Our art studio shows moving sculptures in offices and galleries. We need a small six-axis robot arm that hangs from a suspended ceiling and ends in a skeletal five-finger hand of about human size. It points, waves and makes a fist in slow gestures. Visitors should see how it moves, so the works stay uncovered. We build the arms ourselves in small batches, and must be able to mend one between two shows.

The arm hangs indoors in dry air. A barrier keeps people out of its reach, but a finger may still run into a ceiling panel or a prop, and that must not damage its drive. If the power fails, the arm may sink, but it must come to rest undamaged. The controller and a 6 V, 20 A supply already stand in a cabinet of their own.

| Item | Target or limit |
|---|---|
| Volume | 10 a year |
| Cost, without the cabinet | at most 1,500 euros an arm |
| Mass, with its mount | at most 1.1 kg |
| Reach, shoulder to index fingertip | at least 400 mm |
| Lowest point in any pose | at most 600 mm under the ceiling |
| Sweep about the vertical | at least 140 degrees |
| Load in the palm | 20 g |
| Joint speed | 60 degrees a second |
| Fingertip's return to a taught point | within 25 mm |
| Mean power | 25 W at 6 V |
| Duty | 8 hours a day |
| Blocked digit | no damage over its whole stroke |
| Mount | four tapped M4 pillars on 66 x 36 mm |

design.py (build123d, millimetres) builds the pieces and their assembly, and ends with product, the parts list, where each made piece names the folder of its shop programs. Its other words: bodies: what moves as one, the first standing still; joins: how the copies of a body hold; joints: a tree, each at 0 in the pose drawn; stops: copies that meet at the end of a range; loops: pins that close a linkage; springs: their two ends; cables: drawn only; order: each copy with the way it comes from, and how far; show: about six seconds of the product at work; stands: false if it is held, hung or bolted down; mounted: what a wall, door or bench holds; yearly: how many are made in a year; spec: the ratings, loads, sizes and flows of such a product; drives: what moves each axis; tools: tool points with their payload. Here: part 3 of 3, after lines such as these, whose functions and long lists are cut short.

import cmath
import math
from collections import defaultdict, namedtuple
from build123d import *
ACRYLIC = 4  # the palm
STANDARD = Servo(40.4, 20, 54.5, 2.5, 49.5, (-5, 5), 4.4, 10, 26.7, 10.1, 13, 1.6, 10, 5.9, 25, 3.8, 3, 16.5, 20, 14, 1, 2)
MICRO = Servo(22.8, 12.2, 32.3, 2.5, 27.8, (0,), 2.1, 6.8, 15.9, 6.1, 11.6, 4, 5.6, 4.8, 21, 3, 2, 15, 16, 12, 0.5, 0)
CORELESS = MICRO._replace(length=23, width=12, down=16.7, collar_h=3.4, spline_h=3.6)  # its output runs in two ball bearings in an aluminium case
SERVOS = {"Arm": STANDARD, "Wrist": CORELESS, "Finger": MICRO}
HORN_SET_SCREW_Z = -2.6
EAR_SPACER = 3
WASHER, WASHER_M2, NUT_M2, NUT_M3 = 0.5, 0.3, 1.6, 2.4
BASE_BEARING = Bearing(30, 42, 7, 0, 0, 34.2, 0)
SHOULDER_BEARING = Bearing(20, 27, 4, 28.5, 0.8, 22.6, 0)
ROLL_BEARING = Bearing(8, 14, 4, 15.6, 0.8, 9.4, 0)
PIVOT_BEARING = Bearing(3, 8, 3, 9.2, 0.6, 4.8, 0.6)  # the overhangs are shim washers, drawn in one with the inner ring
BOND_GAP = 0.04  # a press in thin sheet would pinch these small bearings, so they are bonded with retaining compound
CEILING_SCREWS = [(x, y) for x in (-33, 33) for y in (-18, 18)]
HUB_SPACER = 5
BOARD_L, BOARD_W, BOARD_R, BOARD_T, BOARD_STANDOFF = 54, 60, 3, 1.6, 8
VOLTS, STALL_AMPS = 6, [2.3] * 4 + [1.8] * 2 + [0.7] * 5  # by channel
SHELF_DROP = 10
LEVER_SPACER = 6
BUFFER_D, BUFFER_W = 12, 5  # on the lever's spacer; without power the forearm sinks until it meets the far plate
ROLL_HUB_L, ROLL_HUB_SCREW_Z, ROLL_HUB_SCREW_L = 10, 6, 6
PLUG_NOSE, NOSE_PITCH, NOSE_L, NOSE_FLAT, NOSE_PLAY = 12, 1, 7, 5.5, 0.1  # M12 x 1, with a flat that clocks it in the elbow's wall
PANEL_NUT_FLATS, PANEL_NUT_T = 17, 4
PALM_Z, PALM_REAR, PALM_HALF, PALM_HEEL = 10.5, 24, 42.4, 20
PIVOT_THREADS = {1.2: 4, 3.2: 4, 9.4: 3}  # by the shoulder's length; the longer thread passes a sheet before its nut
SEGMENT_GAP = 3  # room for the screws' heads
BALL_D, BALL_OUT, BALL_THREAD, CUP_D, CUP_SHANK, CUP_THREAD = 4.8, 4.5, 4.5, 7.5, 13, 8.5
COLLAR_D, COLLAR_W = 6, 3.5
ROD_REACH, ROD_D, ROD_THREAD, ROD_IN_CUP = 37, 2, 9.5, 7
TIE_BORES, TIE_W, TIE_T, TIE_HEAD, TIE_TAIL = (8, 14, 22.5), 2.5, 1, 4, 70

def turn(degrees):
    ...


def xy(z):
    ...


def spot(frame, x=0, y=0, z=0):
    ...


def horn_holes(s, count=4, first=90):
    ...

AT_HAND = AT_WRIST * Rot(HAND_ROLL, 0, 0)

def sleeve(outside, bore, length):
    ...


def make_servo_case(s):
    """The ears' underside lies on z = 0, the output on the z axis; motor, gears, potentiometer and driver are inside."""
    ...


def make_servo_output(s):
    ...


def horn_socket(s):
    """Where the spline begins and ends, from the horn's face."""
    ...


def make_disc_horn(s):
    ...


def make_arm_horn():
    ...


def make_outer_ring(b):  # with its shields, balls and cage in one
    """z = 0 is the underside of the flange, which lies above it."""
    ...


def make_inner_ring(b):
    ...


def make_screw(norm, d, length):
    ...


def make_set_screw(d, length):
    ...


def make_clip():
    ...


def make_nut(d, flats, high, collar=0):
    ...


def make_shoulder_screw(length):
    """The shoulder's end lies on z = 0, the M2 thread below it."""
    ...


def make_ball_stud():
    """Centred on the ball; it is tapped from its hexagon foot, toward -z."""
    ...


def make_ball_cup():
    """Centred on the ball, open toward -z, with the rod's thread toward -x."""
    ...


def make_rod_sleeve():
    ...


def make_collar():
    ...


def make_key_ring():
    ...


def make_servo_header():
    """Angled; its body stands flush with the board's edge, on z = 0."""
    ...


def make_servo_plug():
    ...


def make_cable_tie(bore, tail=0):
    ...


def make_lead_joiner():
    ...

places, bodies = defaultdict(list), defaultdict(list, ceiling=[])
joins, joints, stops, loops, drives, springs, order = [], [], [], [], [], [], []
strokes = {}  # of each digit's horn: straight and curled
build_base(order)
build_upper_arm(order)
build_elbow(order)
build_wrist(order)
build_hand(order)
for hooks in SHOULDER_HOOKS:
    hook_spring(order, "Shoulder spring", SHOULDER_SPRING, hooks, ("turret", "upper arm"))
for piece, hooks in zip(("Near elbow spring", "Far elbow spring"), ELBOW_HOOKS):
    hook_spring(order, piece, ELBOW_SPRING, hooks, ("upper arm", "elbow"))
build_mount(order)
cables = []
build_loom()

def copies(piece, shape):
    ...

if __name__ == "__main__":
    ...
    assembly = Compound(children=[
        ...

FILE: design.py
        *copies("Base bearing outer ring", make_outer_ring(BASE_BEARING)),  # Base bearing outer ring
        *copies("Base bearing inner ring", make_inner_ring(BASE_BEARING)),  # Base bearing inner ring
        *copies("Arm servo case", make_servo_case(STANDARD)),  # Arm servo case
        *copies("Arm servo output", make_servo_output(STANDARD)),  # Arm servo output
        *copies("Shoulder bearing outer ring", make_outer_ring(SHOULDER_BEARING)),  # Shoulder bearing outer ring
        *copies("Shoulder bearing inner ring", make_inner_ring(SHOULDER_BEARING)),  # Shoulder bearing inner ring
        *copies("Pivot bearing outer ring", make_outer_ring(PIVOT_BEARING)),  # Pivot bearing outer ring
        *copies("Pivot bearing inner ring", make_inner_ring(PIVOT_BEARING)),  # Pivot bearing inner ring
        *copies("Roll bearing outer ring", make_outer_ring(ROLL_BEARING)),  # Roll bearing outer ring
        *copies("Roll bearing inner ring", make_inner_ring(ROLL_BEARING)),  # Roll bearing inner ring
        *copies("Spring bolt", make_screw("ISO4762", 3, 12)),  # Spring bolt
        *copies("Panel nut", make_nut(PLUG_NOSE, PANEL_NUT_FLATS, PANEL_NUT_T)),  # Panel nut
        *copies("Elbow buffer", sleeve(BUFFER_D, 6 + BOND_GAP, BUFFER_W)),  # Elbow buffer
        *copies("Key ring", make_key_ring()),  # Key ring
        *copies("Wrist horn", make_disc_horn(CORELESS)),  # Wrist horn
        *copies("Wrist servo case", make_servo_case(CORELESS)),  # Wrist servo case
        *copies("Wrist servo output", make_servo_output(CORELESS)),  # Wrist servo output
        *copies("Ball stud", make_ball_stud()),  # Ball stud
        *copies("Ball cup", make_ball_cup()),  # Ball cup
        *copies("Finger servo case", make_servo_case(MICRO)),  # Finger servo case
        *copies("Finger servo output", make_servo_output(MICRO)),  # Finger servo output
        *copies("Finger horn", make_arm_horn()),  # Finger horn
        *copies("Collar", make_collar()),  # Collar
        *copies("Rod sleeve", make_rod_sleeve()),  # Rod sleeve
        *copies("Swivel clip", make_clip()),  # Swivel clip
        *copies("Servo header", make_servo_header()),  # Servo header
        *copies("Servo plug", make_servo_plug()),  # Servo plug
        *copies("Lead joiner", make_lead_joiner()),  # Lead joiner
        *copies("Cable tie", make_cable_tie(TIE_BORES[1])),  # Cable tie
        *copies("Small cable tie", make_cable_tie(TIE_BORES[0])),  # Small cable tie
        *copies("Wide cable tie", make_cable_tie(TIE_BORES[2])),  # Wide cable tie
        *copies("Untrimmed cable tie", make_cable_tie(TIE_BORES[2], TIE_TAIL)),  # Untrimmed cable tie
        *copies("Button screw M3x12", make_screw("ISO7380", 3, 12)),  # Button screw M3x12
        *copies("Button screw M3x18", make_screw("ISO7380", 3, 18)),  # Button screw M3x18
        *copies("Button screw M3x5", make_screw("ISO7380", 3, 5)),  # Button screw M3x5
        *copies("Button screw M3x6", make_screw("ISO7380", 3, 6)),  # Button screw M3x6
        *copies("Button screw M3x8", make_screw("ISO7380", 3, 8)),  # Button screw M3x8
        *copies("Cap screw M2x6", make_screw("ISO4762", 2, 6)),  # Cap screw M2x6
        *copies("Cap screw M3x10", make_screw("ISO4762", 3, 10)),  # Cap screw M3x10
        *copies("Cap screw M3x14", make_screw("ISO4762", 3, 14)),  # Cap screw M3x14
        *copies("Cap screw M3x5", make_screw("ISO4762", 3, 5)),  # Cap screw M3x5
        *copies("Cap screw M3x6", make_screw("ISO4762", 3, 6)),  # Cap screw M3x6
        *copies("Cap screw M3x8", make_screw("ISO4762", 3, 8)),  # Cap screw M3x8
        *copies("Ceiling screw", make_screw("ISO7380", 4, 10)),  # Ceiling screw
        *copies("Lock nut M2", make_nut(2, 4, NUT_M2, 0.6)),  # Lock nut M2
        *copies("Lock nut M3", make_nut(3, 5.5, NUT_M3, 1.6)),  # Lock nut M3
        *copies("Nut M2", make_nut(2, 4, NUT_M2)),  # Nut M2
        *copies("Nut M3", make_nut(3, 5.5, NUT_M3)),  # Nut M3
        *copies("Pan screw M2x10", make_screw("ISO7045", 2, 10)),  # Pan screw M2x10
        *copies("Pan screw M2x12", make_screw("ISO7045", 2, 12)),  # Pan screw M2x12
        *copies("Pan screw M2x14", make_screw("ISO7045", 2, 14)),  # Pan screw M2x14
        *copies("Pan screw M2x4", make_screw("ISO7045", 2, 4)),  # Pan screw M2x4
        *copies("Pan screw M2x5", make_screw("ISO7045", 2, 5)),  # Pan screw M2x5
        *copies("Pan screw M2x6", make_screw("ISO7045", 2, 6)),  # Pan screw M2x6
        *copies("Pan screw M2x8", make_screw("ISO7045", 2, 8)),  # Pan screw M2x8
        *copies("Segment spacer", sleeve(6, 3.2, SEGMENT_GAP)),  # Segment spacer
        *copies("Set screw M2x2", make_set_screw(2, 2)),  # Set screw M2x2
        *copies("Set screw M2x6", make_set_screw(2, 6)),  # Set screw M2x6
        *copies("Set screw M4x6", make_set_screw(4, ROLL_HUB_SCREW_L)),  # Set screw M4x6
        *copies("Shoulder screw 3x1.2", make_shoulder_screw(1.2)),  # Shoulder screw 3x1.2
        *copies("Shoulder screw 3x3.2", make_shoulder_screw(3.2)),  # Shoulder screw 3x3.2
        *copies("Shoulder screw 3x9.4", make_shoulder_screw(9.4)),  # Shoulder screw 3x9.4
        *copies("Spacer M3x3", sleeve(6, 3.2, 3)),  # Spacer M3x3
        *copies("Spacer M3x5", sleeve(6, 3.2, 5)),  # Spacer M3x5
        *copies("Spacer M3x6", sleeve(6, 3.2, 6)),  # Spacer M3x6
        *copies("Standoff M3x10", make_nut(3, 5.5, 10)),  # Standoff M3x10
        *copies("Standoff M3x8", make_nut(3, 5.5, 8)),  # Standoff M3x8
        *copies("Washer M2", sleeve(5, 2.2, WASHER_M2)),  # Washer M2
        *copies("Washer M3", sleeve(7, 3.2, WASHER)),  # Washer M3
    ])


def gesture(arm, curls):
    """The six axes in degrees, and how far each digit is curled, from 0 to 1."""
    axes = dict(zip(("base", "shoulder", "elbow crank", "forearm roll", "wrist", "hand roll"), arm))
    return axes | {f"{name} horn": round(straight + share * (curled - straight)) for (name, (straight, curled)), share in zip(strokes.items(), curls)}


def made(folder, material, finish):
    return {"folder": folder, "material": material, "finish": finish}


def bought(name, material, finish, grams, *threads):
    return {"bought": name, "material": material, "finish": finish, "grams": grams} | ({"threads": list(threads)} if threads else {})


def thread(d, start, end, male=False):
    return {"male": male, "d": d, "pitch": {2: 0.4, 3: 0.5, PLUG_NOSE: NOSE_PITCH}[d], "from": list(start), "to": list(end)}


def servo_pieces(kind, name, case, output):
    """The case and the output are each (material, finish, grams)."""
    s = SERVOS[kind]
    top = s.up + s.collar_h + s.spline_h
    return {f"{kind} servo case": bought(name, *case), f"{kind} servo output": bought(name, *output, thread(s.screw, (0, 0, top), (0, 0, top - s.spline_h - 1.5)))}


def bearing_pieces(kind, name, outer_grams, inner_grams):
    return {f"{kind} outer ring": bought(name, "bearing steel", "ground steel", outer_grams), f"{kind} inner ring": bought(name, "bearing steel", "ground steel", inner_grams)}


def horn_threads(s):
    return [thread(s.screw, (x, y, 0), (x, y, horn_socket(s)[0])) for x, y in horn_holes(s)]


SOFT_ALLOY, HARD_ALLOY, STRONG_ALLOY, STAINLESS, BLACK = "aluminium 5052-H32", "aluminium 6061-T6", "aluminium 7075-T6", "stainless steel 304", "black plastic"
SCREW_NORMS = {"Cap screw": "ISO4762", "Button screw": "ISO7380", "Pan screw": "ISO7045", "Set screw": "ISO4026"}

product = {
    "name": "Ceiling-hung robot arm with a five-finger hand",
    "yearly": 10,
    "pieces": {
        **{name: made(name.lower().replace(" ", "_"), material, finish) for material, finish, names in (
            (SOFT_ALLOY, "aluminium", ("Ceiling plate", "Pedestal", "Clamp disc", "Clamp ring", "Turret", "Servo shelf", "Near arm plate", "Far arm plate", "Crank", "Push rod",
                                       "Elbow bracket", "Wrist fork", "Wrist yoke", "Hand adapter", "Knuckle", "Finger lug", "Thumb bracket", "Tip link", "Loom stay")),
            (HARD_ALLOY, "aluminium", ("Base hub", "Elbow post", "Roll servo frame", "Roll hub", "Roll shaft", "Rear plug", "Front plug", "Forearm tube", "Thumb post")),
            (STRONG_ALLOY, "aluminium", ("Spring post",)),
            ("acrylic", BLACK, ("Palm", "First segment", "Thumb segment", "Middle segment", "Tip segment")),
            (STAINLESS, "stainless steel", ("Palm link", "Nut plate", "Finger rod")),
            ("spring steel", "zinc steel", ("Rod spring",)),
            ("spring steel", "blackened steel", ("Shoulder spring",)),
            ("brass C360", "brass", ("Swivel",)),
            ("FR4", "green", ("Pulse board",))) for name in names},
        **{name: made("elbow_spring", STAINLESS, "stainless steel") for name in ("Near elbow spring", "Far elbow spring")},
        **servo_pieces("Arm", "hobby servo standard 56 g, digital with stall cut-out, metal gears, two ball bearings, potentiometer, 180 deg, 1.6 N m at 6 V, 2.3 A",
                       ("pa6, glass-filled", BLACK, 54.8), ("brass", "brass", 1.2)),
        **servo_pieces("Wrist", "hobby servo micro 20 g, coreless, digital with stall cut-out, steel gears, two ball bearings, aluminium case, potentiometer, 180 deg, 0.6 N m at 6 V, 1.8 A",
                       ("aluminium", "#38383c paint", 19.3), ("steel", "ground steel", 0.7)),
        **servo_pieces("Finger", "hobby servo micro 9 g, plastic gears, potentiometer, 180 deg, 0.15 N m at 6 V, 0.7 A", ("pa6, glass-filled", "#1c2c96 plastic", 8.8), ("pom", "white plastic", 0.2)),
        "Arm horn": bought("servo disc horn, 25 teeth, 20 across, four M3 on 14, with a set screw's thread", "aluminium", "aluminium", 3.2, *horn_threads(STANDARD),
                           thread(2, (*xy(STANDARD.horn_d / 2 * turn(45)), HORN_SET_SCREW_Z), (*xy(STANDARD.spline / 2 * turn(45)), HORN_SET_SCREW_Z))),
        "Wrist horn": bought("servo disc horn, 21 teeth, 16 across, four M2 on 12", "aluminium", "aluminium", 1.8, *horn_threads(CORELESS)),
        "Finger horn": bought("servo arm horn, 21 teeth, 3 thick, hole at 10", "pom", "white plastic", 0.5),
        **bearing_pieces("Base bearing", "ball bearing 6806 ZZ, 30 x 42 x 7", 15, 10),
        **bearing_pieces("Shoulder bearing", "flanged ball bearing F6704 ZZ, 20 x 27 x 4", 4, 2.3),
        **bearing_pieces("Roll bearing", "flanged ball bearing MF148 ZZ, 8 x 14 x 4", 1.5, 0.7),
        **bearing_pieces("Pivot bearing", "flanged ball bearing MF83 ZZ, 3 x 8 x 3, with a shim washer 0.6 on each face", 0.5, 0.3),
        **{name: {"bought": f"{norm} {name.split()[-1]}", "finish": "stainless steel"} for name in places for kind, norm in SCREW_NORMS.items() if name.startswith(kind)},
        **{f"Shoulder screw 3x{length}": bought(f"low-head shoulder screw 3x{length}, M2 x {threaded}, shoulder length to order, with locking patch", "hardened alloy steel, nickel plated", "nickel",
                                                round(0.3 + 0.055 * length, 2), thread(2, (0, 0, 0), (0, 0, -threaded), True)) for length, threaded in PIVOT_THREADS.items()},
        "Spring bolt": {"bought": "ISO4762 M3x12", "finish": "stainless steel"},
        "Panel nut": bought("thin panel nut M12x1, hexagon 17, 4 thick, brass", "brass", "nickel", 4.95, thread(PLUG_NOSE, (0, 0, 0), (0, 0, PANEL_NUT_T))),
        "Elbow buffer": bought("rubber bush 6 x 12 x 5, 70 Shore A", "rubber NBR", "black rubber", 0.5),
        "Ceiling screw": {"bought": "ISO7380 M4x10", "finish": "stainless steel"},
        "Nut M2": {"bought": "ISO4032 M2", "finish": "stainless steel"},
        "Nut M3": {"bought": "ISO4032 M3", "finish": "stainless steel"},
        "Lock nut M3": {"bought": "ISO10511 M3", "finish": "stainless steel"},
        "Lock nut M2": {"bought": "ISO10511 M2", "finish": "stainless steel"},
        "Swivel clip": {"bought": "DIN6799 2.3", "finish": "stainless steel"},
        "Washer M2": {"bought": "ISO7089 M2", "finish": "stainless steel"},
        "Washer M3": {"bought": "ISO7089 M3", "finish": "stainless steel"},
        **{f"Spacer M3x{n}": bought(f"aluminium round spacer M3 x {n}, plain, outside 6", "aluminium", "aluminium", round(0.054 * n, 2)) for n in (EAR_SPACER, HUB_SPACER, LEVER_SPACER)},
        **{f"Standoff M3x{n}": bought(f"brass pillar M3, {n} long, tapped through, hexagon 5.5", "brass", "brass", round(0.176 * n, 2), thread(3, (0, 0, 0), (0, 0, n))) for n in (BOARD_STANDOFF, SHELF_DROP)},
        "Segment spacer": bought(f"round spacer M3 x {SEGMENT_GAP}, bore 3.2, outside 6, nylon", "pa66", BLACK, 0.07),
        "Rod sleeve": bought("brass round spacer M2 x 2, plain, outside 3", "brass", "brass", 0.06),
        "Ball stud": bought("ball link M2, 4.8 ball", "steel", "nickel", 0.5, thread(2, (0, 0, -BALL_OUT), (0, 0, BALL_THREAD - BALL_OUT))),
        "Ball cup": bought("ball link M2, 4.8 ball", "pa66", "#d98a3d plastic", 0.3, thread(2, (-CUP_SHANK, 0, 0), (CUP_THREAD - CUP_SHANK, 0, 0))),
        "Collar": bought("shaft collar DIN 705 A2, 2 x 6 x 3.5", "steel", "nickel", 0.6, thread(2, (COLLAR_D / 2, 0, COLLAR_W / 2), (ROD_D / 2, 0, COLLAR_W / 2))),
        "Key ring": bought("split key ring 31, wire 1.2 x 0.9", "spring steel, nickel plated", "nickel", 1.5),
        **{name: bought(f"nylon cable tie, 2.5 wide, drawn up to {bore}", "pa66", BLACK, 0.2) for name, bore in zip(("Small cable tie", "Cable tie", "Wide cable tie"), TIE_BORES)},
        "Untrimmed cable tie": bought("nylon cable tie, 2.5 wide, with its tail left on", "pa66", BLACK, 0.3),
        "Lead joiner": bought("servo extension socket with the lead's plug, 3 poles, keyed, latching, 3 A", "pa66 and brass", BLACK, 0.8),
        "Servo header": bought("pin header 3x11, 2.54 mm pitch, angled, 3 A a pin", "pa66 and brass", BLACK, 2),
        "Servo plug": bought("servo plug, 3 poles, 2.54 mm pitch, keyed, 3 A", "pa66 and brass", BLACK, 0.4),
    },
    "bodies": dict(bodies),
    "joins": joins,
    "joints": joints,
    "stops": stops,
    "loops": loops,
    "drives": drives,
    "springs": springs,
    # The controller, its stop button and the enclosed 6 V 20 A supply stand above the ceiling; the stop button cuts that supply. They reach the
    # pulse board at its screw terminal J1 and its I2C plug J2. Each servo has its driver and its potentiometer inside, and a three-core lead
    # (ground, supply, pulse; 0.34 mm2, plugs of 3 A) to one channel of the header J3.
    # Rail +6V_ARM, fuse 10 A: channels 0 base, 1 elbow, 2 shoulder, 3 forearm roll; 2.3 A each at stall.
    # Rail +6V_HAND, fuse 8 A: channels 4 wrist and 5 hand roll, 1.8 A each; 6 to 9 index to little finger and 10 thumb, 0.7 A each.
    # Each channel has a resettable fuse of its own, which trips at 3 A (arm), 2.2 A (wrist) or 1 A (digits) and so guards its plugs and lead.
    # The base servo's own lead reaches the board; the other ten are plugged into extensions.
    # Rail +3V3, 20 mA, from the board's regulator: the PCA9685 that times the pulses. There are no brakes, fans or other sensors.
    "cables": cables,
    "order": order,
    "tools": [{"on": "Palm-1", "at": spot(AT_HAND, 90, 0, PALM_Z + ACRYLIC), "payload_kg": 0.02}],
    # Each range is that of the axis alone; the controller also keeps the arm under the ceiling and the hand off the turret.
    # Before it is switched off, it lets the arm down until it hangs.
    "show": [{"move": gesture((0, -20, -10, 0, -15, 0), (0.05, 0.05, 0.05, 0.05, 0.05)), "seconds": 1.2},
             {"move": gesture((-45, -10, -30, 40, -30, 40), (0.05, 0.15, 0.25, 0.35, 0.05)), "seconds": 1.3},
             {"move": gesture((0, -30, -5, 0, 20, 0), (0.9, 0.9, 0.9, 0.9, 0.35)), "seconds": 1.1},
             {"move": gesture((45, 5, -32, -30, -20, -30), (0.05, 0.05, 0.9, 0.9, 0.35)), "seconds": 1.2},
             {"move": {d["joint"]: 0 for d in drives}, "seconds": 1.4}],
    "stands": False,
    # The four screws go into tapped pillars on the bridge that spans the ceiling's grid; the board stands in the tile's cut-out.
    "mounted": ["Ceiling plate-1", *[f"Ceiling screw-{k + 1}" for k in range(len(CEILING_SCREWS))]],
    "spec": {"grams": 870, "volts": VOLTS, "watts": 25},
}
